We mould and assemble toy components for other brands, and I want a product of our own to fill the lines between their orders. It's a battery dancing toy robot, an astronaut with a helmet and an antenna, for children from three years up. It plays songs, steps sideways to the music and comes back, swings its arms, and lights up in the face and both hands. Plan on 200,000 a year.

The gift box gives us 250 mm of height, 220 mm of width and 100 mm of depth, and I want it under 500 g with its cells in. It runs at 4.5 V from ordinary AA cells (allow for the largest, 14.5 by 50.5 mm), at 2.3 W on average, for 3 hours. I want at least 40 steps a minute and 20 mm of travel a step on a table or hard floor. Kids will hold a leg or wrench an arm while it's dancing, and that mustn't break anything. It also has to survive a fall of 0.85 m onto a hard floor, on its head too. It'll be sold under EN 71-1 and EN 62115. Getting at the cells must take a tool, nothing small may come loose when a parent changes them, and no wire may show.

Parts and assembly have to come in around 5 dollars without cells, so watch anything we'd buy in twice. We have our own toolroom, presses, wire and turning work, plastics and rubber moulding, printing, painting and hand assembly. Around us are the usual suppliers of castings, sheet metal, electronics, motors, fasteners, textiles and packaging.

## Design

**What a step asks for**

At the 500 g limit the toy weighs 4.9 N, and at worst one leg carries all of it. The drive has to lift that weight, push it sideways and overcome floor friction at 40 steps a minute or more. A fall from 0.85 m brings in 0.47 × 9.81 × 0.85 = 3.9 J at the expected mass of 470 g. A held leg or a forced arm is the other hard case, because a small motor behind a high reduction can break its own teeth.

**One motor for legs and arms**

Separate motors for legs and arms would allow freer dances. A second size 130 motor adds 24 g, another driver and a way to keep the two in phase. At 5 dollars that is out. One motor drives everything in a fixed phase, and the board reverses it to bring the toy back.

**Turning a crank into a step**

The simplest leg hangs on a crank and stays upright, so its sole moves sideways by twice the throw. For about 22 mm of stroke the throw is 11 mm. An eccentric that still encloses its shaft then has a radius near 14 mm and its eye one of 16 mm. With the wheels 20 mm from the robot's middle, the eye would reach 20 + 11 + 16 = 47 mm, and the torso is only 44 mm from middle to side there.

So I use a throw of 4.5 mm and let the leg magnify it. The top of a straight link runs on the eccentric. Lower down, a slot in the link slides on a 6 mm acetal block, which turns on a fixed 3 mm steel pin 28.9 mm from the wheel's axis. The leg swings from 1 to 19 degrees outward, and the sole, about 73 mm below the pin, moves 73 × (sin 19° − sin 1°) = 22 mm. The same turn lifts the leg by 9 mm.

Both hip wheels mesh with one crank wheel, so they turn the same way. They stand 9 teeth (65 degrees) apart, so one leg steps out while the other closes up. The soles are flat for 21 mm in the middle and rise to each side on a 60 mm radius, so they roll as the leg splays. Past about 13 degrees to the floor they stand on their inner edge.

Round the slot the link is 13 by 8 mm, which leaves a rail of 3.4 mm on each side. Below it is a 9 by 8 mm ribbed bar.

**From 6,000 rpm to 45**

Two 12:48 stages, a 12:60 stage and 30:50 to the hip wheels give 133:1, so 6,000 rpm becomes 45. The motor is wound to make that speed at 3 V, or 1 V a cell, and the driver throttles it to 3 V on fresher cells. At 1 mN m and 60% efficiency the hip wheels get 1 × 133 × 0.6 = 80 mN m. Lifting the limit weight on the throw takes 4.9 × 4.5 = 22 mN m. With swing and friction I estimate 35 to 47 mN m, still to be tested. A worm stage would take less room, but at perhaps 40% overall it leaves 53 mN m, which is too close.

The gears are acetal at module 0.5 and turn on 2 mm steel shafts between two ABS plates. These are bought pins, except for the motor's own shaft and the crank's, which has a head to hold the clutch together. One compound gear serves both 12:48 stages.

Held still, the motor can give about three times its rated torque, so the output gear drives the crank wheel through eight 45 degree face teeth under a spring. At their tops the spring gives about 6.5 N at a mean radius of 5 mm: 33 mN m without friction, or 55 at the hip wheels, which is above what a step asks. With friction I expect it to slip near 105, to be tested.

**Arms from the same eccentrics**

Behind each leg link, the same eccentric runs in the yoke of an acetal slider. The slider moves 9 mm up and down and its fork lifts a pin 15 mm from the shoulder axis, so the arm swings from 4 degrees back to 32 forward. The lever's split hub clicks into a shallow notch in the arm's journal and is meant to let go when a child forces the arm. Ribs in the shells then stop the arm at 58 degrees, before its wires twist off.

**Two shells that hold the rest**

Separate helmet, chest and pelvis halves would need six shell moulds and joints between them. One front and one rear ABS shell run from helmet to groin, with basic walls of 1.7 to 2 mm. Closing them traps the crown, the ears and the arm journals in the seam, and six screws from behind hold them.

At 200,000 a year injection moulding suits nearly all the plastic. It asks for draft along one pull, so the armour relief follows the pull and the screw wells run straight back. Ear caps, shoulder rings, domes, soles, links, levers, sliders and hip wheels are the same left and right, which saves moulds.

The gearbox sits on four 4.5 mm pegs of the rear shell, at the ends of two ribs that run along the legs' thrust, and one screw holds it there. The crown rests on two ledges with four gussets each, for the fall on the head, and carries a hollow cap of soft rubber. A 6 mm hole in the crown lets the cap's air out into the helmet. The antenna is rubber too, cemented over a tang on the hard left ear.

**Cells, light and sound**

4.5 V means three AA cells. They stand side by side in the back, behind the gearbox: two pitches of 14.8 mm and one cell of 14.5 make 44.1 mm in a 44.8 mm bay. The bay is 55 mm long, which leaves 4 mm for the spring with the longest cell and two contact plates. The door has a tongue and one M2.5 screw, which goes into a brass insert and stays captive by its waist.

One board in the helmet carries the voice chip, motor driver, amplifier and three lamps. The lamps light an opal film behind a die-cut black mask and a smoked PC visor. Each hand has a self-cycling colour LED behind a faceted PC dome, so two wires are enough for it. Motor, speaker, switch, plugs, pins and screws are bought.

**Leads**

Supply, motor, speaker and hands each have a pair of leads and a keyed two-pole plug on the board's front. The eight leads that leave the helmet lie in four notches under a clamp. The hand leads pass through the hollow shoulder journals.

**Assembly and service**

1. Contacts, switch, speaker and board go into the rear shell.
2. The gearbox is built flat on a jig, whose pins set the hip wheels' phase. The legs go in before the front plate closes.
3. Gearbox, arms, plugs, clamp, ears and crown go into the rear shell from the front, the left ear with its antenna and the crown with its cap already on.
4. The front shell, already carrying face and belt, closes over them.

A parent opens only the battery door. For repair, six screws open the body.

**Check against the brief**

- **Functions:** sound, light, arm swing and stepping both ways are provided for; the dance itself is to be tested.
- **Size:** met. About 236 mm tall with the legs at their longest, 199 mm across the cuffs, and 85 mm from toe to switch knob, in a box of 250 by 220 by 100.
- **Mass:** about 470 g with cells against 500, to be confirmed on the scales. The arm's steel spring and the deeper leg bar aren't in that figure and have to be added.
- **4.5 V:** met with three cells of 1.5 V.
- **2.3 W and 3 hours:** missed on paper. At 4.5 V it means 0.51 A and 1.5 Ah, which is near what an alkaline AA gives at that drain. But the cells will average about 1.2 V each, and with the speed held that takes 2.3 / 3.6 = 0.64 A and 1.9 Ah, which is more. So lamps and sound must draw about 2.3 − 1.5 × 3.6 / 3 = 0.5 W less, and the running time then be tested.
- **40 steps a minute:** met with 45, as long as the three cells give the motor 3 V. One wound for 4.5 V would fall below 40 from about 4.5 × 40 / 45 = 4 V down. Whether the cells still give 3 V after 3 hours has to be tested.
- **20 mm a step:** to be tested; I estimate 25 to 33 mm.
- **Held leg:** to be tested. The clutch caps the load on a hip wheel's teeth at about 105 / 12.5 = 8.4 N. Near the eccentric's dead points the same torque presses much harder on the link, and that force is still to be worked out.
- **Wrenched limbs:** not met yet, and to be tested once changed. The arm's release could lie anywhere from 21 to 312 mN m over tolerances and friction. The slim leg bar may yield at about 40 N fore and aft. Neither can stay: a steel spring must set the arm's release instead of the plastic hub, and the leg bar must be deeper, both for loads still to be worked out. That costs a wire part, larger openings in torso and boots, and a new place for the front boot screw, whose well stands 1 mm from the bar.
- **Fall of 0.85 m:** to be tested. I estimate 900 N for the crown's ledges. If the force builds up evenly, 3.9 J needs about 2 × 3,900 / 900 = 9 mm of give, which a hard crown hasn't got. Its rubber cap is 20 mm tall to give 12, as the 900 N is a guess; that brings the force down to 2 × 3,900 / 12 = 650 N. Rubber doesn't yield quite evenly, so the cap's hardness has to be found in drop tests. The antenna's tip stands 2 mm higher than the hard crown, and in a slanting fall it may still strike first, so it is rubber as well. How well cap and antenna hold against a child's pull is also to be tested. In a fall on the feet the legs thrust on the hip wheels' 2 mm shafts, whose bending needs a sum first. The cap makes the toy 218 − 2 + 20 = 236 mm tall in a box of 250.
- **EN 71-1 and EN 62115:** to be tested.
- **Cells:** met but for the largest AA. The door needs a screwdriver, and it comes off as one large piece with its screw. A 14.5 mm cell has only 14.55 − 14.5 = 0.05 mm to spare under the door's ribs, less than moulding tolerance, so the ribs must be lower.
- **No wire showing:** met; all leads run inside the shells, journals and arms.
- **200,000 a year:** the moulded, stamped, headed and die-cut pieces suit it; mould cavities and assembly time aren't worked out yet.
- **5 dollars:** not costed; parts and assembly must be priced before release. One motor, shared left and right pieces, no sensors and standard pins and screws serve it.

The model that follows doesn't have the arm's steel spring, the deeper leg bar or the lower door ribs yet, and can't be released without them.

design.py (build123d, millimetres) builds the pieces and their assembly, and ends with product, the parts list, where each made piece names the folder of its shop programs. Its other words: bodies: what moves as one, the first standing still; joins: how the copies of a body hold; joints: a tree, each at 0 in the pose drawn; holds_by: the pair that keeps a setting, or hand, or load; stops: copies that meet at the end of a range; loops: pins that close a linkage; couples: gears, screws, belts and cables; cables: drawn only; order: each copy with the way it comes from, and how far; show: about six seconds of the product at work; yearly: how many are made in a year; spec: the ratings, loads, sizes and flows of such a product; drives: what moves each axis; tools: tool points with their payload; balances: it walks, flies, swims or balances. Part 1 of 3:

FILE: design.py
"""Dancing astronaut toy robot: one motor steps it sideways and swings its arms; face and hands light up."""

import math
from bisect import bisect
from functools import cache
from itertools import accumulate

from build123d import *


# Shells, arms and gearbox lie on their backs, as in the mould: X to the robot's left, Y up, Z forward from the seam.
# A boot lies on its seam: X backward, Y up, Z outward.

FRONT, REAR = 1, -1
LEFT, RIGHT = 1, -1
WALL = 2.0
LIMB_WALL = 1.7
DRAFT = 1.0
RIB_DRAFT, PIN_DRAFT = 0.8, 0.6

# Helmet rows: depth, half width, below and above the ear line, half length of the flat top
EAR_Y = 177
HELMET = {
    FRONT: [(-1, 39.5, 36, 35.6, 3), (9, 39.2, 35, 34.6, 3.6), (18, 38.7, 32, 31.3, 6), (25, 38.2, 28, 27.2, 10), (31, 37.8, 25.8, 24.6, 12), (37, 37.4, 25.1, 23.6, 13), (45, 37, 24.8, 23.2, 13)],
    # back of the helmet
    REAR: [(-1, 39.5, 36, 35.6, 3), (9, 38.4, 35, 34.6, 2.9), (17.2, 34.6, 31.4, 31.2, 2.6), (24.4, 27.8, 25.2, 25.1, 2), (29.8, 18.6, 17, 17, 1.4), (32.5, 10.4, 9.5, 9.5, 0.8), (33.4, 4.4, 4, 4, 0.3)],
}
FACE_Y, FACE_W, FACE_H = 176.3, 69.6, 43.8
HOOD_Z, HOOD_TILT, HOOD_R, HOOD_EDGE_R = 37.8, 9, 190, 1.3
VISOR_TAB = [[(-4.6, 190.2)], [(4.6, 190.2)], [(5.8, 197.2)], [(-5.8, 197.2)]]
CREST_LINE = [[(0.85, 195)], [(0.85, 216)]]
BULKHEAD_Z, DIFFUSER_T, MASK_T, VISOR_T = 28, 0.25, 0.3, 1.6
VISOR_Z = BULKHEAD_Z + DIFFUSER_T + MASK_T

# Torso rows: height, half width, depth in front, depth behind, fullness
CHEST = [(102, 35, 29, 24, 2.6), (110, 39, 37, 28, 2.8), (121, 40.5, 39.9, 30, 2.9), (128, 40, 38.8, 29.5, 2.9), (134, 38.3, 36, 28, 2.8), (138, 35.5, 32.5, 26.5, 2.7), (140.2, 32.3, 28.5, 25, 2.5),
         (142.5, 29, 25.6, 23.3, 2.4), (145, 26.3, 23.8, 22, 2.3), (148, 25.2, 23, 21.3, 2.2), (152, 25.2, 22.6, 21, 2.2), (158, 25, 22, 20.5, 2.2)]
VEST = [(99, 35, 29.5, 25, 2.6), (100.6, 41, 35.3, 28.3, 2.8), (103, 43.6, 38.3, 30, 3), (107, 44.4, 40, 31, 3.1), (114, 44.8, 41.3, 31.5, 3.2), (122, 45, 41.7, 31.5, 3.3), (128, 45, 40.7, 31, 3.4),
        (134, 45, 37.8, 29.5, 3.6), (139, 45, 32, 27.5, 3.9), (144, 44.9, 23, 23, 4), (148, 44.5, 12.5, 16, 4), (150.6, 43.5, 3, 5, 4)]
PELVIS = [(50, 3.5, 3, 3, 2.1), (50.7, 12, 11, 10, 2.1), (52.3, 19, 17.5, 15.5, 2.2), (54.8, 25, 22.8, 20, 2.2), (59.5, 33, 27.5, 24, 2.3), (67.5, 39.8, 30.6, 27, 2.4), (75.5, 42.2, 31.6, 28, 2.5),
          (83, 41.9, 32, 28.2, 2.5), (88.5, 40.2, 32, 28.2, 2.5), (92.5, 38.2, 32, 28, 2.5), (97, 37.9, 32.2, 28, 2.5), (106, 37.9, 32.6, 28, 2.5)]
GROIN = [(46.9, 7, 9, 4, 2.4), (47.4, 13, 18.5, 10, 2.4), (49, 20, 24.5, 15.5, 2.4), (52.5, 27, 29.3, 20, 2.4), (58, 35, 32.6, 24, 2.4), (66, 42, 34.6, 25, 2.5), (75, 45, 35.4, 25, 2.5), (84, 45, 35.5, 25, 2.5)]
SIDE_X = 45
SHOULDER_Y = 131

# Outlines of the relief, the robot's left side: each run is a line or a curve, and a line joins it to the next
V_NECK = [[(0, 121), (9.4, 123.7), (17, 128.4), (21.5, 133.3)], [(25.2, 136), (30.5, 142.3), (37, 148.2), (46, 152.5)], [(46, 170)]]
BREAST_LINE = [[(0.5, 112)], [(0.5, 123)]]
BADGE = [[(31.3, 131.2)], [(34.4, 127.4)], [(41, 133.4)], [(37.5, 139)]]
BADGE_RAILS = [[[(30.2, 131.7)], [(31.3, 130.7)], [(38.1, 139.3)], [(37, 140.2)]], [[(33.9, 127.3)], [(34.8, 126.1)], [(42, 132.6)], [(41.1, 133.8)]]]
STRAP_LINES = [[[(22.6, 134.9)], [(22.6, 133.9)], [(31.2, 132.3)], [(31.2, 133.3)]], [[(38.6, 130.6)], [(38.6, 129.5)], [(43.6, 124.2)], [(43.6, 125.3)]]]
VENT_BANDS = [[[(32, 115)], [(37.6, 110.6)], [(39.4, 113.9)], [(35.2, 117.7)]], [[(29, 111.2)], [(35.6, 106.9)], [(37.2, 109.8)], [(31.4, 114.3)]]]
VENT_RIB, VENT_RIBS, VENT_STEP = [[(25.2, 106.3)], [(26.1, 105.6)], [(29.4, 109.7)], [(28.5, 110.4)]], 5, (1.5, -0.95)
LAMES = [
    (0.8, [[(8, 82), (13.5, 86.2), (20, 86.8), (31, 86.7), (48, 87.6)], [(48, 60)], [(8, 60)]]),
    (1.5, [[(11, 74.2), (20.6, 76.6), (33, 79.3), (49, 82.3)], [(49, 62)], [(11, 58)]]),
    (2.1, [[(9, 61.8), (23.8, 66.5), (35, 71.5), (50, 78.2)], [(50, 74.5), (35, 64.6), (23.7, 59.1), (9, 55.2)]]),
]
GROIN_BAND = [[(5, 44), (12.1, 55.9), (15.8, 66.4), (16.9, 75.5)], [(13.4, 78.3)]]
GROIN_PLATE = [[(2.6, 43), (7.2, 54), (11.1, 65.4), (12.3, 77.4)], [(9.6, 78.9)]]
GROIN_TABS = [[[(5.7, 57.8)], [(7.9, 57.8)], [(10.3, 66)], [(7.4, 66)]], [[(2.3, 48.5)], [(4.4, 48.5)], [(6.3, 53)], [(4.1, 53)]]]
GROIN_BACK = [[(4, 44)], [(11, 60)]]

# Belt with chest plate, buckle, crown, ears and antenna
BELT = [[(5.8, 84.8), (9.8, 88.8), (15.3, 90.4)], [(15.4, 90.4), (28.6, 92.5), (42, 93.6)], [(42, 98.9), (30, 99.2), (14, 99.4)]]
BELT_T, BELT_END = 1.5, 1.5
PLATE = [[(0, 98.1), (8, 98.3), (15.4, 99.6)], [(15.4, 99.6), (17.4, 106), (18.2, 112.8)], [(18.2, 112.8), (8, 113.2), (0, 115.4)]]
PLATE_EDGE_R = 0.8
STUD_Y, STUD_R = 90.6, 4.4
BUCKLE_Y, BUCKLE_R, BUCKLE_TOP, BUCKLE_BASE, BUCKLE_Z = 81, 8.8, 85.2, 32.2, 39
CROWN_R, CROWN_TOP, CROWN_FOOT = 16.4, 213.3, 204.6
CROWN_CAP_H, CROWN_CAP_BORE, CROWN_CAP_ROOF, CROWN_VENT_D = 20, 25, 5, 6
EAR_R, EAR_X, CAP_R, CAP_X = 16, 41.6, 12, 46.6
ANTENNA_X, ANTENNA_LEAN = 34.9, 16
ANTENNA = [(9, 7.4, 7.4, 6, 3), (17, 6.3, 6.3, 4.9, 3), (28, 4.6, 4.6, 3.7, 3), (37.5, 3.1, 3.1, 2.6, 3), (39.2, 2.2, 2.2, 2.1, 2.6), (40, 0.8, 0.8, 1.3, 2.2)]
ANTENNA_NOTCHES = (24.5, 28.5, 32.5)

# Arm, from the shoulder axis on the torso's side: each row is a round section between two points of the seam
SHOULDER = [(-2, 18.3, -2, -18), (3.5, 19.3, 0, -18.9), (9.1, 19, 1.8, -19.4), (13.8, 17.8, 3.7, -19.9), (18.4, 16.5, 5.6, -20.2), (22.3, 14.6, 7.6, -19.2), (24.7, 10.8, 10.4, -17.3), (24.8, 6, 13.4, -13.6), (23.6, 1.5, 16.8, -8.6), (22.2, -1.8, 20, -4.8)]
SHOULDER_GAP = 0.8
RING_AT, RING_TILT, RING_WEDGE, RING_W, RING_R, RING_SEAT = (8.7, -1.1), 15, 3.6, 6.4, 22.6, 19.1
UPPER_AT, UPPER_TILT, UPPER_R, ELBOW = (17.1, -11.6), 45, 8.4, 11
FOREARM = [(32.6, -13.2, 18.8, -27.4), (36, -15.8, 18.4, -29.8), (42.4, -23, 17.9, -33.8), (47.8, -33, 17.1, -39.8), (49.9, -42.4, 17, -46), (50.2, -45.6, 17.2, -49.6)]
ELBOW_THROAT, WIRE_GRIP, WIRE_D = (29.4, -12.7, 18.2, -23.9), 4.5, 0.9
CUFF_AT, CUFF_TILT, CUFF_R = (34, -47.3), 7, 20.4
EMBLEM_AT, EMBLEM_R, EMBLEM_Z = (32.8, -36.4), 6.2, 17.4
DOME_R, DOME_TIP, DOME_NECK, FACET_STEP = 17.6, 18.5, 16.5, 16.5

# Boot rows: height above the sole's underside, length in front of and behind the link, half width, fullness
BOOT_FLOOR = 7.5
SHAFT = {
    "outer": [(5, 27, 27, 21.8, 2.8), (18, 23.5, 25.5, 21.5, 2.8), (29, 20, 23.3, 20.3, 2.7), (40, 17, 20.3, 15.6, 2.6), (47, 15.4, 18.3, 12.6, 2.6), (55, 14, 16, 8.4, 2.6)],
    "inner": [(5, 27, 27, 21.8, 2.8), (18, 23.5, 25.5, 21.3, 2.8), (29, 20, 23.3, 19.4, 2.7), (40, 17, 20.3, 17.4, 2.6), (47, 15.4, 18.3, 15, 2.6), (55, 14, 16, 11, 2.6)],
}
TOE = [(4, 47.6, 4, 21.4, 2.4), (12, 47, 3, 21, 2.4), (17, 45, 0, 19.8, 2.3), (22, 40.6, -5, 16, 2.2), (25.6, 34.6, -11, 11, 2.1), (27.5, 28, -17, 5.4, 2), (27.9, 24.5, -20.5, 2, 2)]
TOE_CAP = [[(-52, 14.6), (-40, 14.8), (-29, 15.4), (-22.5, 18.5), (-20.3, 24), (-20, 32)], [(-52, 32)]]
TOE_BEAD = [[(-52, 14.2), (-40, 14.4), (-29, 15), (-22.2, 18.2), (-19.9, 24), (-19.6, 32)], [(-20.9, 32), (-21.2, 24), (-23.2, 19.1), (-29.2, 16.3), (-40, 15.7), (-52, 15.5)]]
COLLAR = {"outer": [[(-9, 58), (-8, 47), (-3, 42), (8, 41), (26, 42)], [(26, 58)]], "inner": [[(-11, 58), (-10, 43), (-5, 37.5), (8, 36), (26, 37)], [(26, 58)]]}
BOOT_TOP, BOOT_SLOPE = 48.4, 19
ANKLE_AT, ANKLE_R, ANKLE_Z = (7, 19.6), 10.6, 26
TONGUE_Y, TONGUE_ROWS = (29.5, 44.2), 4
BOOT_OFFSET = 4
SOLE_TOE, SOLE_HEEL, SOLE_W = 50.2, 29.6, 48.6
SOLE_FLAT, ROCKER_R, SOLE_BEVEL = 20.8, 60, (0.6, 1.7)  # the underside is flat in the middle and rises to each side
SOLE_RIM = [(-52, 10.4), (-49.2, 10.6), (-46.6, 12.5), (-43.5, 11.9), (-39, 9.5), (-25, 9), (0, 8.6), (12, 8.7), (21, 11.5), (27, 13.5), (32, 13.8)]

# Hidden fixings of the trim
PRESS, GLUE_GAP = 0.03, 0.1
GUSSETS_X, GUSSET_T, GUSSET_Z, GUSSET_FOOT = (-6, -2, 2, 6), 1, (11, 27), 195.5
STIRRUP_W, STIRRUP_R, STIRRUP_X, CAP_SPIGOT_R = 6, 11.6, 35.85, 10
GROOVE_AT, GROOVE_R, GROOVE_FLAT, GATE_FLAT, CARRIER_T, FLANGE_T = 1.4, 17.7, 17.1, 17, 1.2, 1.4
SOLE_T, SOLE_RIBS, SOLE_HOOKS, HOOK_W, BARB = 1.8, (-30, -13, 0, 12), ((-36, -1), (19, 1)), 8, 0.4
HOOK_CATCH = BOOT_FLOOR + LIMB_WALL + 0.15
BELT_BOSSES = [((hand * x, y), z) for x, y, z in ((10, 108, 35), (31.5, 96, 15.3)) for hand in (LEFT, RIGHT)]
BELT_PILOT_L, BUCKLE_BOSS_Z = 5.2, 31
VISOR_SCREWS, VISOR_BOSS_Z, TRIM_SEAT_T = ((-27.5, FACE_Y), (27.5, FACE_Y)), 22.5, 1.3

# Tapping screws of 2.3 and their bosses
SCREW_D, PILOT_D, CLEAR_D, BOSS_D, WELL_D, SEAT_T = 2.3, 1.95, 2.5, 4.8, 5, 1.6
WELL_WALL, WELL_RIM, WALL_ROOM = 1.3, 1.4, 0.3
BODY_SCREWS = [((hand * x, y), z) for x, y, z in ((25, 191, 11), (38.3, 111, 9), (36.2, 83, 3)) for hand in (LEFT, RIGHT)]
BODY_PILOTS_Z = (24, 24, 22, 22, 15.5, 15.5)
ARM_SCREWS = ((16, 5), EMBLEM_AT)
BOOT_SCREWS = ((-9, 30.5), (11.5, 36))
LIMB_JOINT_Z = 1

# Face
MASK, MASK_HOLE_D, EYES, EYE_D, MOUTH, MOUTH_Y = (FACE_W - 1, FACE_H - 1), 5.4, ((-12, 4), (12, 4)), 12, (18, 4), -9.5
MASK_HOLES = [(x, y - FACE_Y) for x, y in VISOR_SCREWS]
WINDOW = (44, 30)
LED_D, LED_LEADS = 5, 2.54

# Gear train at module 0.5: 80:1 to the crank wheel, 133:1 to the hip wheels. With all play taken up, each mesh keeps a contact ratio of 1.18 or more
MODULE, SHIFT, BACKLASH = 0.5, 0.3, 0.1
PINION_N, GEAR_N, OUTPUT_N, CRANK_N, WHEEL_N = 12, 48, 60, 30, 50
RATIO = (GEAR_N / PINION_N) ** 2 * OUTPUT_N / PINION_N * WHEEL_N / CRANK_N
WHEEL_Y, MOTOR, SECOND_TURN = 104.5, (0, 70), -115
WHEEL_X, STAGE, LAST_STAGE = MODULE * (CRANK_N + WHEEL_N) / 2, MODULE * (PINION_N + GEAR_N) / 2, MODULE * (PINION_N + OUTPUT_N) / 2
CRANK = (0, WHEEL_Y)
SHAFT_D, RUN_D, HIP_PIN_D, SEAT_PLAY = 2, 2.1, 3, 0.05
SHAFT_END, SHAFT_L, SHORT_SHAFT_L, END_PLAY = 21, 30, 20, 0.8  # the seats take ISO 2338 pins that are 0.5 over length
CRANK_FROM, CRANK_TO = -8, 22
TIMING_D, TIMING_R, TIMING_TURN = 2, 9, 150
# depths of its layers, from the back
REAR_PLATE_Z, FRONT_PLATE_Z, PLATE_T, PLATE_RIM, POST_CORE_Z = -5.3, 19.6, 1.8, 2, 10.5
SLIDER_Z, SLIDER_T, LINK_T = -5, 2.5, 4.4
WHEEL_Z, WHEEL_T, OVER_EYE, WHEEL_RECESS, CRANK_RECESS = 2.5, 3.5, 0.7, 1, 2
CLUTCH_Z, OUTPUT_T, DOGS, DOG_H, DOG_W, DOG_R, DOG_FLANK = 6.7, 3.2, 8, 0.8, 2.4, (3.6, 6.5), 45
SECOND_Z, FIRST_Z, GEAR_PINION_T, GEAR_T, GEAR_RECESS = 6.4, 9.8, 5.2, 2.4, 0.9
SPRING_D, SPRING_WIRE, SPRING_L, SPRING_FREE, COLLAR_T = 6, 0.5, 7.4, 12.6, 1.3
SHAFT_HEAD_Z = CLUTCH_Z + OUTPUT_T + SPRING_L + COLLAR_T
HUB_Z, SHAFT_HEAD_D, SHAFT_HEAD_T = -0.5, 3.6, 0.8
MOTOR_Z, MOTOR_FLOOR_T, WAVE_T, PINION_Z, PINION_T = 9.5, 1.4, 0.5, 14.3, 4.7
# the size 130 motor's can, boss, shaft and M2 holes
CAN_D, CAN_FLATS, CAN_L, MOTOR_BOSS_D, MOTOR_SHAFT_L, MOTOR_HOLES, MOTOR_TABS = 20.4, 15.4, 25.1, 6.15, 11.8, 12.4, 15.2
REAR_PLATE = [(17.5, 59.2), (30, 72), (30.5, 136.5)]
FRONT_PLATE = [(17.5, 59.8), (30.3, 73), (30.3, 79.5), (25.3, 88), (25.3, 108.5), (14.5, 128.3)]
GEARBOX_SCREWS, GEARBOX_MOUNT, GEARBOX_PROPS = ((0, 123.5), (-15, 64), (15, 64)), (0, 131.5), ((-17, 91), (17, 91))
BEARER_X, BEARER_Y, BEARER_T, GEARBOX_PEG_D = 15, (87, 122), 1.5, 4.5
GEARBOX_PEGS = [(hand * BEARER_X, y) for hand in (LEFT, RIGHT) for y in BEARER_Y]

# Legs: an eccentric in the link's eye, a pin in its slot
THROW, ECCENTRIC_R, EYE_R = 4.5, 6.7, 9
HIP, BLOCK = (25, 76), 6
LEG_L, LINK_W, LINK_D, PEG_Y, PEG_D = 101.6, 9, 8, 22, 4
LINK_HIP_W, LINK_THICK_FROM, LINK_TAPER, LINK_RAIL, LINK_RIB_PITCH = 13, 18.7, (39.5, 43.5), 2.2, 9
HIP_SLOT = (19.5, 38, 66, 4.7)

# Arms: a yoke on the same eccentric lifts a fork, and the fork a lever
JOURNAL_R, JOURNAL_BORE, THRUST_R, KEY_FROM, KEY_TO, KEY_R = 7, 7.4, 10, -5.8, -10.8, 6.4
BEARING_X, FLANGE_X, FLANGE_R, LUG_R, LUG_ANGLE, JOURNAL_END = -3.1, -3.4, 9.5, 13, 25, -12.1
DETENT, DETENT_FLANK, DETENT_PLAY, LEVER_SLIT = 0.85, 70, 0.07, 210  # the flanks' angle is taken from the radius
LEVER_R, LEVER_DROP, LEVER_PIN_D, LEVER_PIN_L = 15, 30, 4, 13.5
SLIDER_W, FORK_W, FORK_Y, FORK_Z = 16, 11, 22.6, 16.8

# Back: bay for three AA cells (14.5 x 50.5), door, switch, speaker and board
PACK = [(14, 59.5), (25.4, 72.5), (25.4, 144.5)]
PACK_Z, DOOR_T, DOOR_W, DOOR_FROM, DOOR_SCREW = -32.8, 1.8, 47.4, 75, (0, 140)
BAY_W, BAY_DEEP, BAY_FROM, BAY_TO, BAY_Z, BAY_WALL = 44.8, 14.55, 81, 136, -16, 1.7
CELL_D, CELL_L, CELL_PITCH = 14.3, 50.3, 14.8
CONTACT_T, CONTACT_TOP, CONTACT_L, CONTACT_LEG, CONTACT_LEG_X, CONTACT_BAR, TONGUE_W, TONGUE_L = 0.25, -30.7, 19.6, 2, 5.1, 2.2, 6.4, 11
CONTACT_LIP, CONTACT_LIP_H = [(0.2, -0.6), (0.2, 0.4), (-0.9, 0.6), (-0.9, 1.1), (2, 1.1), (2, -0.6)], 10  # from a contact's edge outward, and from the end wall inward
CELL_SPRING_D, CELL_SPRING_WIRE, CELL_SPRING_FREE = 4.6, 0.4, 9.7
CELL_SPRING_L = BAY_TO - BAY_FROM - 2 * CONTACT_T - CELL_L
DOOR_SINK, DOOR_CUP_D, DOOR_CUP_T, DOOR_SLIDE = 2.2, 7.6, 1.3, 2
# the door's captive M2.5 screw and its brass insert
CAPTIVE_D, CAPTIVE_PITCH, CAPTIVE_L, CAPTIVE_THREAD, CAPTIVE_WAIST, CAPTIVE_HEAD = 2.5, 0.45, 10, 3.5, 1.8, 5
INSERT_D, INSERT_L, INSERT_Z = 3.5, 4, -25
CLAMP_AT, CLAMP, CLAMP_Z, CLAMP_GAP = (0, 149.5), (33, 7, 2.4), -10.3, 0.8
SWITCH_AT, SWITCH_Z, SWITCH_HOLES, SWITCH_TRAVEL, SWITCH_LUGS, KNOB, KNOB_L = (0, 65.3), -27.9, 19, 2.2, 4.7, 3.8, 6.5
DISH, DISH_DEEP = (12, 6.4), 2.2
SPEAKER_D, SPEAKER_Z = 28, -27.5
BOARD_AT, BOARD, BOARD_Z, BOARD_T, BOARD_HOLES = (0, 175), (44, 28), -9.6, 1.6, ((-17.6, 2), (17.6, 2))
BOARD_R, BOARD_HOLE_D, SCREW_KEEP_OUT = 3, 2.7, 6.4
# two-pole JST PH sockets on the board's front, and each pair's notch under the cable clamp
SOCKET, SOCKET_PITCH, SOCKET_OFFSET, PLUG_TOP = (5.9, 4.5, 6), 2, 0.55, 8
SOCKETS = {"supply": (-8.2, -9.8), "motor": (8.2, -9.8), "speaker": (0, 10.6), "right hand": (-16.4, -9.8), "left hand": (16.4, -9.8)}
LANES = {"supply": -6.5, "motor": 6.5, "right hand": -13, "left hand": 13}

LEAN, LEFT_ECCENTRIC, TIMING_TEETH = 2, 78, 9


# ---------------------------------------------------------------- forms

def tan(degrees):
    return math.tan(math.radians(degrees))


def polar(r, degrees, about=(0, 0)):
    return about[0] + r * math.cos(math.radians(degrees)), about[1] + r * math.sin(math.radians(degrees))


def eased(rows, count):
    """Rows at even steps, on curves that pass through the given ones and never overshoot them."""
    steps = [math.dist(a[:4], b[:4]) for a, b in zip(rows, rows[1:])]
    rates = [[(v - u) / h for u, v in zip(a, b)] for a, b, h in zip(rows, rows[1:], steps)]
    slopes = [rates[0], *([2 * p * q / (p + q) if p * q > 0 else 0 for p, q in zip(a, b)] for a, b in zip(rates, rates[1:])), rates[-1]]
    out = []
    for i in range(count):
        s, k = i * sum(steps) / (count - 1), 0
        while k < len(steps) - 1 and s > steps[k]:
            s, k = s - steps[k], k + 1
        t, h = s / steps[k], steps[k]
        out.append([(1 + 2 * t) * (1 - t) ** 2 * a + t * (1 - t) ** 2 * h * p + t * t * (3 - 2 * t) * b + t * t * (t - 1) * h * q for a, b, p, q in zip(rows[k], rows[k + 1], slopes[k], slopes[k + 1])])
    return out


def neighbours(rows):
    return [(rows[max(k - 1, 0)], row, rows[min(k + 1, len(rows) - 1)]) for k, row in enumerate(rows)]


def grown(rows, h):
    """The rows (station, three reaches, shape) of the surface that lies h further out."""
    out = []
    for a, row, b in neighbours(rows):
        slopes = [(b[i] - a[i]) / (b[0] - a[0]) for i in (1, 2, 3)]
        steepest = max(slopes, key=abs)
        shift = -h * steepest / math.hypot(1, steepest)
        out.append((row[0] + shift, *(r + h * math.hypot(1, m) + m * shift for r, m in zip(row[1:4], slopes)), row[4]))
    return out


def spaced(fine, count):
    """Points at even steps along a finely drawn curve, and the step."""
    run = [0, *accumulate(math.dist(a, b) for a, b in zip(fine, fine[1:]))]
    spots = [(bisect(run, s := run[-1] * k / count) - 1, s) for k in range(1, count)]
    inner = [[u + (v - u) * (s - run[i]) / (run[i + 1] - run[i]) for u, v in zip(fine[i], fine[i + 1])] for i, s in spots]
    return [Vector(*p) for p in (fine[0], *inner, fine[-1])], run[-1] / count


def arch(y, x0, x1, depth, n, side, past, steep):
    """A half section at height y from x0 to x1, with draft; it starts a little past the seam. n: 2 an ellipse, 4 nearly square."""
    half, high = (x1 - x0) / 2, depth + past
    lean = min(tan(1.5) * steep * high, 0.5 * half)
    fine = []
    for k in range(201):
        c, rise = math.cos(k * math.pi / 200), math.sin(k * math.pi / 200) ** (2 / n) if 0 < k < 200 else 0
        fine.append((x0 + half + (half - lean * rise) * math.copysign(abs(c) ** (2 / n), c), y, side * (high * rise - past)))
    points, step = spaced(fine, 16)
    ways = [Vector(-lean, 0, way * side * high).normalized() * step for way in (1, -1)]
    return Wire([Edge.make_spline(points, ways, parameters=list(range(17)), scale=False), Edge.make_line(points[-1], points[0])])


def trunk(rows, h, side, past, count=20):
    """Half of an upright body, grown by h; rows are (height, reach to -X, reach to +X, depth, fullness)."""
    rows = eased(grown(rows, h), count)
    steep = [min(math.hypot(1, max(abs(b[1] - a[1]), abs(b[2] - a[2])) / (b[0] - a[0])), 4) for a, _, b in neighbours(rows)]
    return Solid.make_loft([arch(y, -lo, hi, depth, n, side, past + 0.07 * h, s) for (y, lo, hi, depth, n), s in zip(rows, steep)])


def torso(rows, side, h=0.0, past=1.0):
    return trunk([(y, half, half, front if side == FRONT else rear, n) for y, half, front, rear, n in rows], h, side, past, 24)


@cache
def chest(side, h=0.0):
    return torso(CHEST, side, h, 1.2)


@cache
def vest(side, h=0.0):
    return torso(VEST, side, h, 0.9)


@cache
def pelvis(side, h=0.0):
    return torso(PELVIS, side, h, 0.6)


@cache
def groin(side, h=0.0):
    return torso(GROIN, side, h, 1.5)


def helmet_ring(z, half, below, above, flat):
    middle, high, fine = EAR_Y + (above - below) / 2, (above + below) / 2, []
    for k in range(401):
        s, c = math.sin(k * math.pi / 200), math.cos(k * math.pi / 200)
        fine.append(((half - flat) * s + flat * math.tanh(12 * s), middle - high * c, z))
    return Wire([Edge.make_spline(spaced(fine, 28)[0][:-1], periodic=True, parameters=list(range(29)))])


@cache
def helmet(side, h=0.0):
    """Half of the helmet, lofted from the seam through stadium sections."""
    return Solid.make_loft([helmet_ring(side * (depth + 0.07 * h), *sizes) for depth, *sizes in eased(grown(HELMET[side], h), 14)])


def brim(h, z0, z1, draft=0.0):
    """The helmet's outline at the seam, grown by h and drawn out from z0 to z1."""
    *reaches, flat = HELMET[FRONT][0][1:]
    return Solid.make_loft([helmet_ring(z, *(r + h - tan(draft) * abs(z - z0) for r in reaches), flat) for z in (z0, z1)], ruled=True)


def shifted(points, by):
    """The corners of an anticlockwise outline, moved outward."""
    out = []
    for a, p, b in zip(points[-1:] + points[:-1], points, points[1:] + points[:1]):
        n1, n2 = (Vector(v[1] - u[1], u[0] - v[0]).normalized() for u, v in ((a, p), (p, b)))
        step = (n1 + n2) * (by / max(1 + n1.dot(n2), 0.3))
        out.append((p[0] + step.X, p[1] + step.Y))
    return out


def outline(runs, z=0.0, grow=0.0):
    """A closed wire at depth z through runs of points."""
    corners = list(dict.fromkeys(p for run in runs for p in run))
    area = sum(a[0] * b[1] - b[0] * a[1] for a, b in zip(corners, corners[1:] + corners[:1]))
    moved = dict(zip(corners, shifted(corners, math.copysign(1, area) * grow)))
    edges = []
    for run, following in zip(runs, runs[1:] + runs[:1]):
        points = [Vector(*moved[p], z) for p in run]
        if len(run) > 1:
            edges.append(Edge.make_spline(points) if len(run) > 2 else Edge.make_line(*points))
        if run[-1] != following[0]:
            edges.append(Edge.make_line(points[-1], (*moved[following[0]], z)))
    return Wire(edges)


def prism(runs, z0, z1, draft=DRAFT, grow=0.0, true_at=None):
    """An outline drawn from z0 to z1, narrowing by the draft; it has its drawn size at true_at, or at z0."""
    along = lambda z: (z - (z0 if true_at is None else true_at)) * math.copysign(1, z1 - z0)
    return Solid.make_loft([outline(runs, z, grow - tan(draft) * along(z)) for z in (z0, z1)], ruled=True)


def corners(*points):
    return [[p] for p in points]


def oblong(x0, y0, x1, y1):
    return corners((x0, y0), (x1, y0), (x1, y1), (x0, y1))


def flipped(runs):
    return [[(-x, y) for x, y in reversed(run)] for run in reversed(runs)]


def both(runs):
    """Half an outline, closed by its mirror image."""
    return runs + flipped(runs)


def moved_by(runs, dx, dy):
    return [[(x + dx, y + dy) for x, y in run] for run in runs]


def relief(skin, outlines, side=FRONT, draft=DRAFT, grow=0.0, true_at=25):
    """What lies of a skin within the outlines, seen along the pull."""
    return [s for runs in outlines for s in (skin & prism(runs, -3 * side, 48 * side, draft, grow, true_at * side)).solids()]


def post(at, d, z0, z1, draft=RIB_DRAFT):
    """A round post or hole that is d across at z0 and widens toward z1."""
    plane, high = Plane((*at, z0), z_dir=(0, 0, z1 - z0)), abs(z1 - z0)
    return Solid.make_cone(d / 2, d / 2 + high * tan(draft), high, plane) if draft else Solid.make_cylinder(d / 2, high, plane)


def pilot(at, mouth, floor):
    """The hole that a tapping screw cuts its thread in; it narrows toward its floor."""
    return post(at, PILOT_D, mouth - math.copysign(0.5, floor - mouth), floor, -PIN_DRAFT)


def lathed(profile, at=(0, 0), way=0.0, past=None):
    """A profile of (along, radius) points turned about a line in the seam plane; with past, only its front half and so many degrees more."""
    face = Face(outline(profile)).rotate(Axis.X, 90 if past is None else -past)
    return Pos(*at) * Rot(0, 0, way) * Solid.revolve(face, 360 if past is None else 180 + 2 * past, Axis.X)


def beyond(side, z=0.0):
    """All that lies on that side of depth z."""
    return Solid.make_box(600, 600, 100, Plane((-300, -300, z if side > 0 else z - 100)))


def sleeve(rows, h, count, past):
    """The front half of a bent round body, grown by h; each row holds the two ends of a section on the seam."""
    ends = []
    for a, row, b in neighbours(rows):
        one, other = (Vector(row[i], row[i + 1]) + Vector(a[i + 1] - b[i + 1], b[i] - a[i]).normalized() * (h * way) for i, way in ((0, 1), (2, -1)))
        if (one - other).dot(Vector(row[0] - row[2], row[1] - row[3]).normalized()) > 2:
            ends.append((one.X, one.Y, other.X, other.Y))
    wires = []
    for x0, y0, x1, y1 in eased(ends, count):
        middle, half = Vector(x0 + x1, y0 + y1) / 2, Vector(x0 - x1, y0 - y1) / 2
        a, b = (middle + half * (way * math.cos(math.radians(past))) - Vector(0, 0, half.length * math.sin(math.radians(past))) for way in (1, -1))
        wires.append(Wire([Edge.make_three_point_arc(a, middle + Vector(0, 0, half.length), b), Edge.make_line(b, a)]))
    return Solid.make_loft(wires)


# ---------------------------------------------------------------- skins

def hood_front(back=0.0, high=30):
    """What lies before the hood's rim, which bows in plan and leans forward at the top."""
    with BuildPart() as air:
        with BuildSketch(Plane.XZ):
            with Locations((0, 10)):
                Rectangle(140, 60)
            with Locations((0, -HOOD_R)):
                Circle(HOOD_R, mode=Mode.SUBTRACT)
        extrude(amount=high, both=True)
    return Pos(0, FACE_Y, HOOD_Z - back) * Rot(HOOD_TILT, 0, 0) * air.part


def hood():
    """The helmet's front half, cut back to the hood's rounded rim."""
    with BuildPart() as half:
        add(helmet(FRONT))
        add(hood_front(), mode=Mode.SUBTRACT)
        fillet(half.faces().filter_by(GeomType.CYLINDER).edges(), HOOD_EDGE_R)
    return half.part


def stadium(grow, z0, z1, draft):
    """The face opening's outline, grown, from z0 to z1; it widens by the draft."""
    with BuildPart() as plug:
        with BuildSketch(Plane.XY.offset(z0)):
            with Locations((0, FACE_Y)):
                SlotOverall(FACE_W + 2 * grow, FACE_H + 2 * grow)
        extrude(amount=z1 - z0, taper=-draft)
    return plug.part


@cache
def plain_body(side, h=0.0):
    """Helmet, neck, chest armour and pelvis of one shell, grown by h."""
    with BuildPart() as body:
        add(vest(side, h))
        add(prism(both(V_NECK), 50 * side, -4 * side, 1.5, -h, 25 * side), mode=Mode.SUBTRACT)
        add(chest(side, h))
        add(pelvis(side, h if h >= 0 else h + 0.3))
        if side == FRONT:
            add(helmet(side, h) - beyond(FRONT, BULKHEAD_Z + h) if h < 0 else hood())
        else:  # with the pads under the ears
            add(helmet(side, h))
            add(brim(h - 0.4, 0.4, -20, DRAFT) & Solid.make_cylinder(EAR_R + h, 100, Plane((-50, EAR_Y, 0), z_dir=(1, 0, 0))))
    return body.part


@cache
def body_skin(side):
    """The outside of a shell, with its armour in relief."""
    pair = lambda outlines: [*outlines, *map(flipped, outlines)]
    with BuildPart() as skin:
        add(plain_body(side))
        for high, runs in LAMES:
            add(relief(pelvis(side, high), pair([runs]), side, true_at=10))
        if side == FRONT:
            add(relief(groin(side, -0.9), [both(GROIN_BAND)]))
            add(relief(groin(side), [both(GROIN_PLATE)]))
            add(relief(groin(side, 0.6), pair(GROIN_TABS), draft=0))
            add([prism(line, 46, 10, 0) - vest(side, -0.4) for line in pair(STRAP_LINES)], mode=Mode.SUBTRACT)
            add(relief(vest(side, 1.3), pair([BADGE]), draft=0.5))
            add(relief(vest(side, 0.8), pair(BADGE_RAILS), draft=0))
            ribs = [moved_by(VENT_RIB, k * VENT_STEP[0], k * VENT_STEP[1]) for k in range(VENT_RIBS)]
            add(relief(vest(side, 0.6), pair(VENT_BANDS + ribs), draft=0))
            add(prism(both(BREAST_LINE), 46, 38, 0) - vest(side, -0.4), mode=Mode.SUBTRACT)
            add(prism(both(CREST_LINE), 44, 10, PIN_DRAFT) - helmet(side, -0.5), mode=Mode.SUBTRACT)
        else:
            add(relief(groin(side), [both(GROIN_BACK)], side, true_at=0))
    return skin.part


def ring_slab(extra, inward=0.0):
    """The wedge between the shoulder ring's two faces, in the ring's frame; it may reach further toward the torso."""
    half = [(x, RING_W / 2 + extra + x * tan(RING_WEDGE)) for x in (-28, 28)]
    return Solid.extrude(Face(Wire.make_polygon([(x, -30, z) for x, z in half] + [(x, -30, -z - inward) for x, z in reversed(half)])), (0, 60, 0))


def cuff_frame():
    """The cuff's place on the arm: its Z points out through the dome, its X forward."""
    return Plane((*CUFF_AT, 0), x_dir=(0, 0, 1), z_dir=(*polar(1, CUFF_TILT - 90), 0)).location


def ring_frame():
    """The shoulder ring's place on the arm: its Z is the ring's axis, its X points up."""
    return Plane((*RING_AT, 0), x_dir=(*polar(1, 90 - RING_TILT), 0), z_dir=(*polar(1, -RING_TILT), 0)).location


def bead(along, r, wide, high):
    """The profile of a rounded ridge that stands on radius r."""
    return [(along - wide / 2, r), (along - wide / 3, r + 0.75 * high), (along, r + high), (along + wide / 3, r + 0.75 * high), (along + wide / 2, r)]


def journal():
    """The shells hold its flange, and their ribs stop its lug at 58 degrees each way. The lever snaps on over the bead and clicks into the notch."""
    drum = [(FLANGE_X - 1, JOURNAL_R), (FLANGE_X - 1.2, KEY_R), (KEY_TO - 0.1, KEY_R), (KEY_TO - 0.2, KEY_R + 0.55), (KEY_TO - 0.6, KEY_R + 0.55), (JOURNAL_END, KEY_R - 0.1), (JOURNAL_END, 0)]
    lug = across([(-LUG_R, -0.6), polar(LUG_R, 180 - LUG_ANGLE), polar(JOURNAL_R, 180 - LUG_ANGLE), (-JOURNAL_R, -0.6)])
    apex = polar(KEY_R - DETENT, 90 - LEVER_DROP)
    with BuildPart() as pin:
        add([lathed(corners((-20, 0), (-20, FLANGE_R), (5, FLANGE_R), (5, 0)), past=5), lug])
        add(prism(oblong(KEY_FROM + 0.2, -20, FLANGE_X, 20), -2, 20, PIN_DRAFT, true_at=0), mode=Mode.INTERSECT)
        add(lathed(corners((3, 0), (3, THRUST_R + 0.6), (SHOULDER_GAP, THRUST_R + 0.6), (0.2, THRUST_R), (0.1, JOURNAL_R), *drum), past=6))
        add(across([apex, *(polar(5, 90 - LEVER_DROP + way * DETENT_FLANK, apex) for way in (-1, 1))], JOURNAL_END - 1, KEY_FROM + 0.1), mode=Mode.SUBTRACT)
    return pin.part


@cache
def arm_skin():
    """The outside of the left arm's front half: shoulder, upper arm with elbow rings, banded forearm, cuff."""
    with BuildPart() as skin:
        add(sleeve(SHOULDER, 0, 16, 3))
        add(prism(oblong(-12, -30, SHOULDER_GAP, 30), 30, -5, DRAFT, true_at=0), mode=Mode.SUBTRACT)
        upper = [[(-5, 0)], [(-5, UPPER_R + 0.8)], [(0.3, UPPER_R + 0.8)], [(0.8, UPPER_R)], bead(ELBOW - 0.4, UPPER_R + 1.3, 2.4, 1.7), bead(ELBOW + 2, UPPER_R + 1.9, 2, 1), [(ELBOW + 4, UPPER_R)], [(ELBOW + 4, 0)]]
        upper.insert(4, [(ELBOW - 1.9, UPPER_R)])
        add(lathed(upper, UPPER_AT, -UPPER_TILT, 5))
        forearm = sleeve(FOREARM, 0, 9, 2)
        for x0, y0, x1, y1 in FOREARM[2:4]:
            with BuildPart(mode=Mode.PRIVATE) as groove:
                with Locations(Plane(((x0 + x1) / 2, (y0 + y1) / 2, 0), x_dir=(0, 0, -1), z_dir=(y0 - y1, x1 - x0, 0))):
                    Torus(math.hypot(x0 - x1, y0 - y1) / 2 + 0.15, 0.55)
            forearm -= groove.part
        add(forearm)
        cuff = [[(-2.6, 0)], [(-2.6, 15.2)], [(-1.2, 17.2)], bead(0.7, CUFF_R - 1, 2.2, 1), bead(3.2, CUFF_R - 1.1, 2.4, 0.9), [(5.6, CUFF_R - 1.6)], [(5.8, 16)], [(5.8, 0)]]
        add(lathed(cuff, CUFF_AT, CUFF_TILT - 90, 4))
        add(ring_frame() * (ring_slab(0.05, 12) - post((0, 0), 2 * RING_SEAT, -19, 9, 0)), mode=Mode.SUBTRACT)
        add(journal())
    return skin.part


def emblem():
    """The stepped disc with a cross on the front of each forearm."""
    with BuildPart() as disc:
        add(post(EMBLEM_AT, 2 * EMBLEM_R - 0.8, EMBLEM_Z - 0.8, 12, 5))
        add(post(EMBLEM_AT, 2 * EMBLEM_R - 3.4, EMBLEM_Z, 15, 10))
        with BuildSketch(Plane.XY.offset(EMBLEM_Z)):
            with Locations(EMBLEM_AT):
                Circle(3.3)
                Rectangle(5.4, 1, mode=Mode.SUBTRACT)
                Rectangle(1, 5.4, mode=Mode.SUBTRACT)
        extrude(amount=-0.5, mode=Mode.SUBTRACT)
    return disc.part


@cache
def shaft(half, h=0.0):
    return trunk(SHAFT[half], h, FRONT, 1.0, 10)


@cache
def toe(h=0.0):
    return trunk(TOE, h, FRONT, 0.7, 14)


def across(points, x0=-70, x1=70):
    """A bar along X whose section is given as (Y, Z) points."""
    return Solid.extrude(Face(Wire.make_polygon([(x0, y, z) for y, z in points])), (x1 - x0, 0, 0))


def over_boot(half, drop=0.0):
    """What lies above the boot's lid, which rises toward the outer side; below the outer lid it is level."""
    slope = -tan(BOOT_SLOPE) if half == "inner" else -tan(DRAFT) if drop else tan(BOOT_SLOPE)
    return across([(BOOT_TOP - drop + slope * z, z) for z in (-5, 40)] + [(90, 40), (90, -5)])


def under_boot(rise=0.0):
    return across([(BOOT_FLOOR + rise + tan(RIB_DRAFT) * z, z) for z in (-5, 40)] + [(-20, 40), (-20, -5)])


@cache
def boot_skin(half):
    """The outside of a boot half: shaft with collar, toe with cap, laced tongue, ankle disc and side grooves."""
    with BuildPart() as skin:
        add(shaft(half))
        if half == "outer":
            for y in (31.5, 34.3, 37.1):
                groove = [[(-5, y - 2.6), (3, y), (13, y - 0.4)], [(13, y + 0.7), (3, y + 1.1), (-5, y - 1.5)]]
                add(prism(groove, 30, 8, 0) - shaft(half, -0.5), mode=Mode.SUBTRACT)
        add(relief(shaft(half, 1.2), [COLLAR[half]], true_at=10))
        add(toe())
        add(relief(toe(0.6), [TOE_CAP], true_at=10))
        add(relief(toe(1.1), [TOE_BEAD], draft=0.5, true_at=10))
        low, high = TONGUE_Y
        add(shaft(half, 0.9) & across([(high - 1, -2.2), (high - 1, 3), (BOOT_TOP + 5, 2.6), (BOOT_TOP + 5, -2.2)], x1=-5))
        add(shaft(half, 1.5) & across([(low - 3, -2), (low - 3, 6.3), (high, 3.3), (high + 0.3, -2)], x1=-5))
        pitch = (high - low) / TONGUE_ROWS
        for k in range(TONGUE_ROWS):
            y, wide = low + k * pitch, 4.7 - 0.6 * k
            add(across([(y + 0.2, -2.5), (y + 0.1, wide), (y + pitch - 0.9, wide - 0.5), (y + pitch - 1, -2.5)], x1=-5) & shaft(half, 2.1))
        add(post(ANKLE_AT, 2 * ANKLE_R - 3.4, ANKLE_Z, ANKLE_Z - 1.3, 45))
        add(post(ANKLE_AT, 2 * ANKLE_R - 0.8, ANKLE_Z - 1.3, 14, 9))
        with BuildSketch(Plane.XY.offset(ANKLE_Z)):
            with Locations(ANKLE_AT):
                Circle(7.4)
                Circle(6.4, mode=Mode.SUBTRACT)
                SlotOverall(10, 1.2, rotation=60)
        extrude(amount=-0.5, mode=Mode.SUBTRACT)
        add([over_boot(half), under_boot()], mode=Mode.SUBTRACT)
    return skin.part


# ---------------------------------------------------------------- trim

def ear_frame(hand):
    """An ear's place on the helmet: its Z points outward from the helmet's middle, its Y up."""
    return Plane((0, EAR_Y, 0), x_dir=(0, 0, -hand), z_dir=(hand, 0, 0)).location


def turned(profile):
    """A profile of (radius, depth) points turned about Z."""
    return Solid.revolve(Face(outline(profile)).rotate(Axis.X, 90), 360, Axis.Z)


def antenna():
    """The tapered fin above the left ear, with its three notches."""
    with BuildPart() as fin:
        add(trunk(ANTENNA, 0, FRONT, 0, 18))
        for y in ANTENNA_NOTCHES:
            add(prism(oblong(-1.8, y - 0.9, 2.6, y + 0.9), 8, 5.7 - 0.11 * y, 3), mode=Mode.SUBTRACT)
    return Pos(0, 0, ANTENNA_X) * Rot(0, 0, -ANTENNA_LEAN) * fin.part


def antenna_tang(h=0.0):
    """The bar on the left ear's rim that carries the antenna, grown by h."""
    return Pos(0, 0, ANTENNA_X) * Rot(0, 0, -ANTENNA_LEAN) * prism(oblong(-3.3, 14.5, 3.3, 22.5), 1.7 - h, 3.2 + h, grow=h)


def make_ear(hand=RIGHT):
    """A cup on the helmet's side; both shells slide in under its stirrup."""
    with BuildPart() as ear:
        add(turned([[(0, 31)], [(EAR_R + 0.3, 31)], [(EAR_R, EAR_X - 2.4), (EAR_R - 0.6, EAR_X - 0.8), (EAR_R - 2.4, EAR_X)], [(0, EAR_X)]]))
        if hand == LEFT:
            add(antenna_tang())
        add(post((0, 0), 2 * EAR_R - 3.6, EAR_X - 1.6, 30, DRAFT), mode=Mode.SUBTRACT)
        add(ear_frame(hand).inverse() * brim(0.1, -30, 30), mode=Mode.SUBTRACT)
        # stirrup
        add(prism(oblong(-STIRRUP_W / 2, -STIRRUP_R, STIRRUP_W / 2, STIRRUP_R), EAR_X - 1, STIRRUP_X - 1.6, RIB_DRAFT))
        add(post((0, 0), 2 * CAP_SPIGOT_R, STIRRUP_X, EAR_X + 1, 0), mode=Mode.SUBTRACT)
    return ear.part


def make_antenna_ear():
    return make_ear(LEFT)


def make_antenna():
    """A rubber fin, cemented over the left ear's tang."""
    with BuildPart() as soft:
        add(antenna())
        add(post((0, 0), 2 * EAR_R + 0.6, 25, 50, 0), mode=Mode.SUBTRACT)
        add(ear_frame(LEFT).inverse() * brim(0.1, -30, 30), mode=Mode.SUBTRACT)
        add(antenna_tang(GLUE_GAP), mode=Mode.SUBTRACT)
    return soft.part


def make_ear_cap():
    with BuildPart() as cap:
        add(turned([[(0, CAP_X), (5, CAP_X - 0.5), (9.5, CAP_X - 2), (11.6, CAP_X - 3.6), (CAP_R, EAR_X)], [(CAP_SPIGOT_R - GLUE_GAP, EAR_X)], [(CAP_SPIGOT_R - GLUE_GAP, EAR_X - 1.4)], [(CAP_SPIGOT_R - 0.3, EAR_X - 1.8)],
                    [(CAP_SPIGOT_R - 1.3, EAR_X - 1.8)], [(CAP_SPIGOT_R - 1.4, CAP_X - 3.4), (4.5, CAP_X - 2.2), (0, CAP_X - 1.8)]]))
        with BuildSketch(Plane.XY.offset(CAP_X - 0.9)):
            SlotOverall(11, 1.6, rotation=55)
        extrude(amount=2, mode=Mode.SUBTRACT)
    return cap.part


def crown_top(top, r=CROWN_R - 0.1):
    """The domed profile of the crown's top, which its cap repeats."""
    return [(0, top), (8, top - 0.7), (13, top - 1.9), (r, top - 3.2)]


def make_crown():
    """The disc in the helmet's top, about its own axis; its flange lies under the shells, and a hole vents its cap."""
    top, foot = CROWN_TOP, CROWN_FOOT
    with BuildPart() as crown:
        add(turned([crown_top(top), [(CROWN_R, foot + 1.3)], [(CROWN_R + 1.4, foot + 1.2)], [(CROWN_R + 1.4, foot)], [(CROWN_R - 1.5, foot)],
                    [(CROWN_R - 1.6, top - 4.3), (8, top - 2.5), (0, top - 1.8)]]))
        add(post((0, 0), CROWN_VENT_D, top - 4, top + 1, 0), mode=Mode.SUBTRACT)
        add(prism(oblong(-1, CROWN_R + 0.2, 1, CROWN_R + 3), foot - 1, foot + 2, 0), mode=Mode.SUBTRACT)  # key notch
    return crown.part


def make_crown_cap():
    """A hollow cap of soft rubber, cemented on the crown: it gives when the toy falls on its head."""
    top = CROWN_TOP + CROWN_CAP_H
    with BuildPart() as cap:
        add(turned([crown_top(top, CROWN_R - 0.5), crown_top(CROWN_TOP + GLUE_GAP)[::-1]]))
        add(post((0, 0), CROWN_CAP_BORE, top - CROWN_CAP_ROOF, CROWN_TOP - 3, DRAFT), mode=Mode.SUBTRACT)
        with BuildSketch(Plane.XY.offset(top - 0.8)):
            with Locations((2, 0)):
                SlotOverall(13, 1.8, rotation=-50)
        extrude(amount=2, mode=Mode.SUBTRACT)
    return cap.part

def plate_face(h):
    """The bowed face of the chest plate, grown by h."""
    rows = [(96, 45, 45, 37.6, 2.9), (100, 45, 45, 39.6, 2.9), (106, 45, 45, 41.5, 3), (112, 45, 45, 42.6, 3.1), (118, 45, 45, 43, 3.1)]
    return trunk(rows, h, FRONT, 0.5, 6)


def make_belt():
    """Two screws hold the chest plate and one each strap; the straps are cemented to the shell out to their ends."""
    with BuildPart() as belt:
        add(relief(plate_face(0), [both(PLATE)], true_at=40))
        fillet(belt.faces().sort_by(Axis.Z)[-1].edges(), PLATE_EDGE_R)
        add(pelvis(FRONT, BELT_T) & prism(both(BELT), BELT_END, 48, true_at=25))
        add(post((0, STUD_Y), 2 * STUD_R - 1, 34.6, 31, 12))
        with Locations((0, STUD_Y, 33.5)):
            Sphere(2.4)
        add([pelvis(FRONT, 0.1), vest(FRONT, 0.1)], mode=Mode.SUBTRACT)
        add(post((0, BUCKLE_Y), 2 * BUCKLE_R + 0.3, 48, 20, 0) & prism(oblong(-12, 60, 12, BUCKLE_TOP + 0.2), 20, 48, 0), mode=Mode.SUBTRACT)
        add(post((0, STUD_Y), 3.6, 33.4, 31, 10), mode=Mode.SUBTRACT)
        # bosses
        add([post(at, BOSS_D, z, z + BELT_PILOT_L + 0.7) for at, z in BELT_BOSSES[:2]])
        add([post(at, BOSS_D, z, z + 12) & pelvis(FRONT, BELT_T / 2) for at, z in BELT_BOSSES[2:]])
        add([pilot(at, z, z + BELT_PILOT_L) for at, z in BELT_BOSSES], mode=Mode.SUBTRACT)
    return belt.part


def make_buckle():
    base, at = BUCKLE_BASE, (0, BUCKLE_Y - 1)
    with BuildPart() as buckle:
        add(Pos(0, BUCKLE_Y) * turned([[(0, BUCKLE_Z), (4.5, BUCKLE_Z - 0.7), (7.6, BUCKLE_Z - 2.4), (BUCKLE_R - 0.1, BUCKLE_Z - 4.4)], [(BUCKLE_R, base)], [(0, base)]]))
        add(across([(BUCKLE_TOP, base - 1), (BUCKLE_TOP - 0.1, BUCKLE_Z - 4.5), (BUCKLE_TOP - 3, BUCKLE_Z + 0.5), (95, BUCKLE_Z + 0.5), (95, base - 1)]), mode=Mode.SUBTRACT)
        # hollow and boss
        hollow = Pos(0, BUCKLE_Y) * turned([[(0, BUCKLE_Z - 1.8), (3.8, BUCKLE_Z - 2.4), (BUCKLE_R - 1.8, BUCKLE_Z - 4.8)], [(BUCKLE_R - 1.7, base - 1)], [(0, base - 1)]])
        add(hollow & prism(oblong(-12, 60, 12, BUCKLE_Y - 0.5), base - 2, BUCKLE_Z), mode=Mode.SUBTRACT)
        add(post(at, BOSS_D, BUCKLE_BOSS_Z, BUCKLE_Z - 1.2))
        add(pilot(at, BUCKLE_BOSS_Z, BUCKLE_Z - 1.8), mode=Mode.SUBTRACT)
    return buckle.part


def make_visor():
    """A smoked tray that lines the hood, with the tab at its top."""
    back = VISOR_Z
    with BuildPart() as visor:
        add(stadium(-0.35, back, 46, DRAFT))
        add(stadium(-1.5, back + VISOR_T, 47, DRAFT), mode=Mode.SUBTRACT)
        add(hood_front(1.0), mode=Mode.SUBTRACT)
        add(prism(VISOR_TAB, back + 1, back + 6.5, 2))
        add(prism(VISOR_TAB, back - 1, back + 5, 2, -1.6), mode=Mode.SUBTRACT)
        for at in VISOR_SCREWS:
            add(post(at, BOSS_D, VISOR_BOSS_Z, back + 0.5))
            add(pilot(at, VISOR_BOSS_Z, back), mode=Mode.SUBTRACT)
    return visor.part


def ring_bore():
    return post((0, 0), 2 * RING_SEAT + 0.04, -8, 8, PIN_DRAFT)


def make_shoulder_ring():
    """A rounded band, wider above than below. It slides on from the journal's side up to a step, and is cemented."""
    with BuildPart() as ring:
        for share, r in ((-1.1, RING_SEAT + 0.6), (-0.7, RING_R - 1), (0, RING_R), (0.7, RING_R - 1), (1.1, RING_SEAT + 0.6)):
            with BuildSketch(Pos(0, 0, share * RING_W / 2) * Rot(0, -share * RING_WEDGE, 0)):
                Circle(r)
        loft()
        add(ring_slab(0), mode=Mode.INTERSECT)
        add(ring_bore(), mode=Mode.SUBTRACT)
    return ring.part


def between_flats(grow, top=25):
    """What lies between the two flats that keep dome and carrier from turning in the cuff; a third, at top, keeps their gates off the groove."""
    return prism(oblong(-GROOVE_FLAT - grow, -25, GROOVE_FLAT + grow, top), -12, 12, 0)


def make_lamp_carrier():
    with BuildPart() as carrier:
        add(post((0, 0), 2 * GROOVE_R - 0.3, GROOVE_AT, GROOVE_AT + CARRIER_T, 0) & between_flats(-0.1, GATE_FLAT))
        add(post((0, 0), LED_D + 2.4, GROOVE_AT + 3.8, GROOVE_AT + 0.5, 2))
        add(post((0, 0), LED_D + 2 * GLUE_GAP, 0, 8, 0), mode=Mode.SUBTRACT)
    return carrier.part


def make_diffuser():
    """Opal film behind the mask: a lamp behind each eye and the mouth makes it glow, seen from any side."""
    with BuildPart() as film:
        with BuildSketch():
            SlotOverall(*MASK)
            with Locations(*MASK_HOLES):
                Circle(MASK_HOLE_D / 2, mode=Mode.SUBTRACT)
        extrude(amount=DIFFUSER_T)
    return film.part


def make_face_mask():
    """Black film behind the visor: the diffuser glows through its eyes and mouth."""
    with BuildPart() as mask:
        with BuildSketch():
            SlotOverall(*MASK)
            with Locations(*MASK_HOLES):
                Circle(MASK_HOLE_D / 2, mode=Mode.SUBTRACT)
            with Locations(*EYES):
                Circle(EYE_D / 2, mode=Mode.SUBTRACT)
            with Locations((0, MOUTH_Y)):
                SlotOverall(*MOUTH, mode=Mode.SUBTRACT)
        extrude(amount=MASK_T)
    return mask.part


def make_dome():
    """A clear lens with honeycomb facets; its Z is the cuff's axis."""
    centre = DOME_TIP - DOME_R
    with BuildPart() as dome:
        add(post((0, 0), 2 * DOME_NECK, GROOVE_AT + 2, DOME_TIP + 1, -1.5))
        for ring in range(5):
            for k in range(max(6 * ring, 1)):
                way = Vector(*polar(math.sin(math.radians(FACET_STEP * ring)), 60 * k / max(ring, 1)), math.cos(math.radians(FACET_STEP * ring)))
                split(bisect_by=Plane(Vector(0, 0, centre) + way * (DOME_R - 0.2), z_dir=way), keep=Keep.BOTTOM)
        add(post((0, 0), 2 * GROOVE_R - 0.3, GROOVE_AT + CARRIER_T, GROOVE_AT + CARRIER_T + FLANGE_T, 0) & between_flats(-0.1, GATE_FLAT))
        with Locations((0, 0, centre)):
            Sphere(DOME_R - 1.8, mode=Mode.SUBTRACT)
    return dome.part


def sole_outline():
    """The sole in plan, in its own frame: X across, Y backward, Z up."""
    half = SOLE_W / 2
    side = [(0, -SOLE_TOE), (9, -SOLE_TOE + 1.3), (17.5, -SOLE_TOE + 6.6), (22.8, -SOLE_TOE + 16), (half, -20), (half, -2), (half - 0.4, 14), (half - 2.8, SOLE_HEEL - 5.8), (13, SOLE_HEEL - 0.9), (0, SOLE_HEEL)]
    return side + [(-x, y) for x, y in side[-2:0:-1]]


def sole_wall(grow, z0, z1, draft):
    rings = [[(x, y, z) for x, y in shifted(sole_outline(), grow + tan(draft) * (z - z0))] for z in (z0, z1)]
    return Solid.make_loft([Wire([Edge.make_spline(ring, periodic=True, parameters=[0, *accumulate(math.dist(a, b) for a, b in zip(sole_outline(), sole_outline()[1:] + sole_outline()[:1]))])]) for ring in rings], ruled=True)


def under_hook(y, way):
    """The window in the sole through which a hook's barb is moulded."""
    return prism(oblong(-HOOK_W / 2 - 0.2, y, HOOK_W / 2 + 0.2, y + way * 1.8), -1, HOOK_CATCH, DRAFT, true_at=HOOK_CATCH)


def over_rocker(rise=0.0):
    """What lies above the sole's underside, or so much higher."""
    with BuildPart() as room:
        with BuildSketch(Plane.XZ):
            with Locations((0, ROCKER_R + rise)):
                SlotCenterToCenter(SOLE_FLAT, 2 * ROCKER_R)
        extrude(amount=60, both=True)
    return room.part


def make_sole():
    """As its leg splays it rolls on its rounded underside, out to its inner edge."""
    inset, high = SOLE_BEVEL
    with BuildPart() as sole:
        add([sole_wall(0, high, 16, -1.5), sole_wall(0, high, -1, math.degrees(math.atan2(inset, high)))])
        add(over_rocker(), mode=Mode.INTERSECT)
        with BuildSketch(Plane.YZ):
            with BuildLine():
                Spline(*SOLE_RIM)
                Polyline(SOLE_RIM[-1], (SOLE_RIM[-1][0], 20), (SOLE_RIM[0][0], 20), SOLE_RIM[0])
            make_face()
        extrude(amount=30, both=True, mode=Mode.SUBTRACT)
        add(sole_wall(-2, SOLE_T - 1, 17, DRAFT) & over_rocker(SOLE_T), mode=Mode.SUBTRACT)
        # ribs and hooks
        boot_floor = Rot(0, 0, 90) * across([(x, BOOT_FLOOR - 0.05 + tan(RIB_DRAFT) * abs(x)) for x in (-20, 0, 20)] + [(20, 20), (-20, 20)])
        add([prism(oblong(-17, y - 0.6, 17, y + 0.6), SOLE_T - 0.5, BOOT_FLOOR + 1, RIB_DRAFT) - boot_floor for y in SOLE_RIBS])
        for y, way in SOLE_HOOKS:
            catch = HOOK_CATCH
            hook = [(-1.65, 0.5), (BARB + 0.1, 0.5), (BARB + 0.1, catch + 0.5), (-0.3, catch + 2.2), (-1.25, catch + 2.2)]
            add(across([(y + way * u, z) for u, z in hook]) & prism(oblong(-HOOK_W / 2, y - 3, HOOK_W / 2, y + 3), 0, catch + 3))
            add(under_hook(y, way), mode=Mode.SUBTRACT)
    return sole.part


# ---------------------------------------------------------------- shells

def rounded(runs, r, z0, z1, draft, grow=0.0):
    """A straight-sided outline with round corners, which has its size at z0 and widens toward z1."""
    with BuildPart() as solid:
        with BuildSketch(Plane.XY.offset(z0)) as sketch:
            add(Face(outline(runs, 0, grow)))
            fillet(sketch.vertices(), r)
        extrude(amount=abs(z1 - z0), dir=(0, 0, z1 - z0), taper=-draft)
    return solid.part


def well(at, joint_z, side):
    """The tube in a shell on that side whose floor a screw's head bears on, and its bore."""
    seat = joint_z + side * SEAT_T
    return post(at, WELL_D + 2 * WELL_WALL, joint_z - side * WELL_RIM, side * 50, DRAFT), [post(at, WELL_D, seat, side * 50, DRAFT), post(at, CLEAR_D, seat + side, joint_z - side * 3, 0), post(at, BOSS_D + 0.15, joint_z, joint_z - side * 2, 6)]
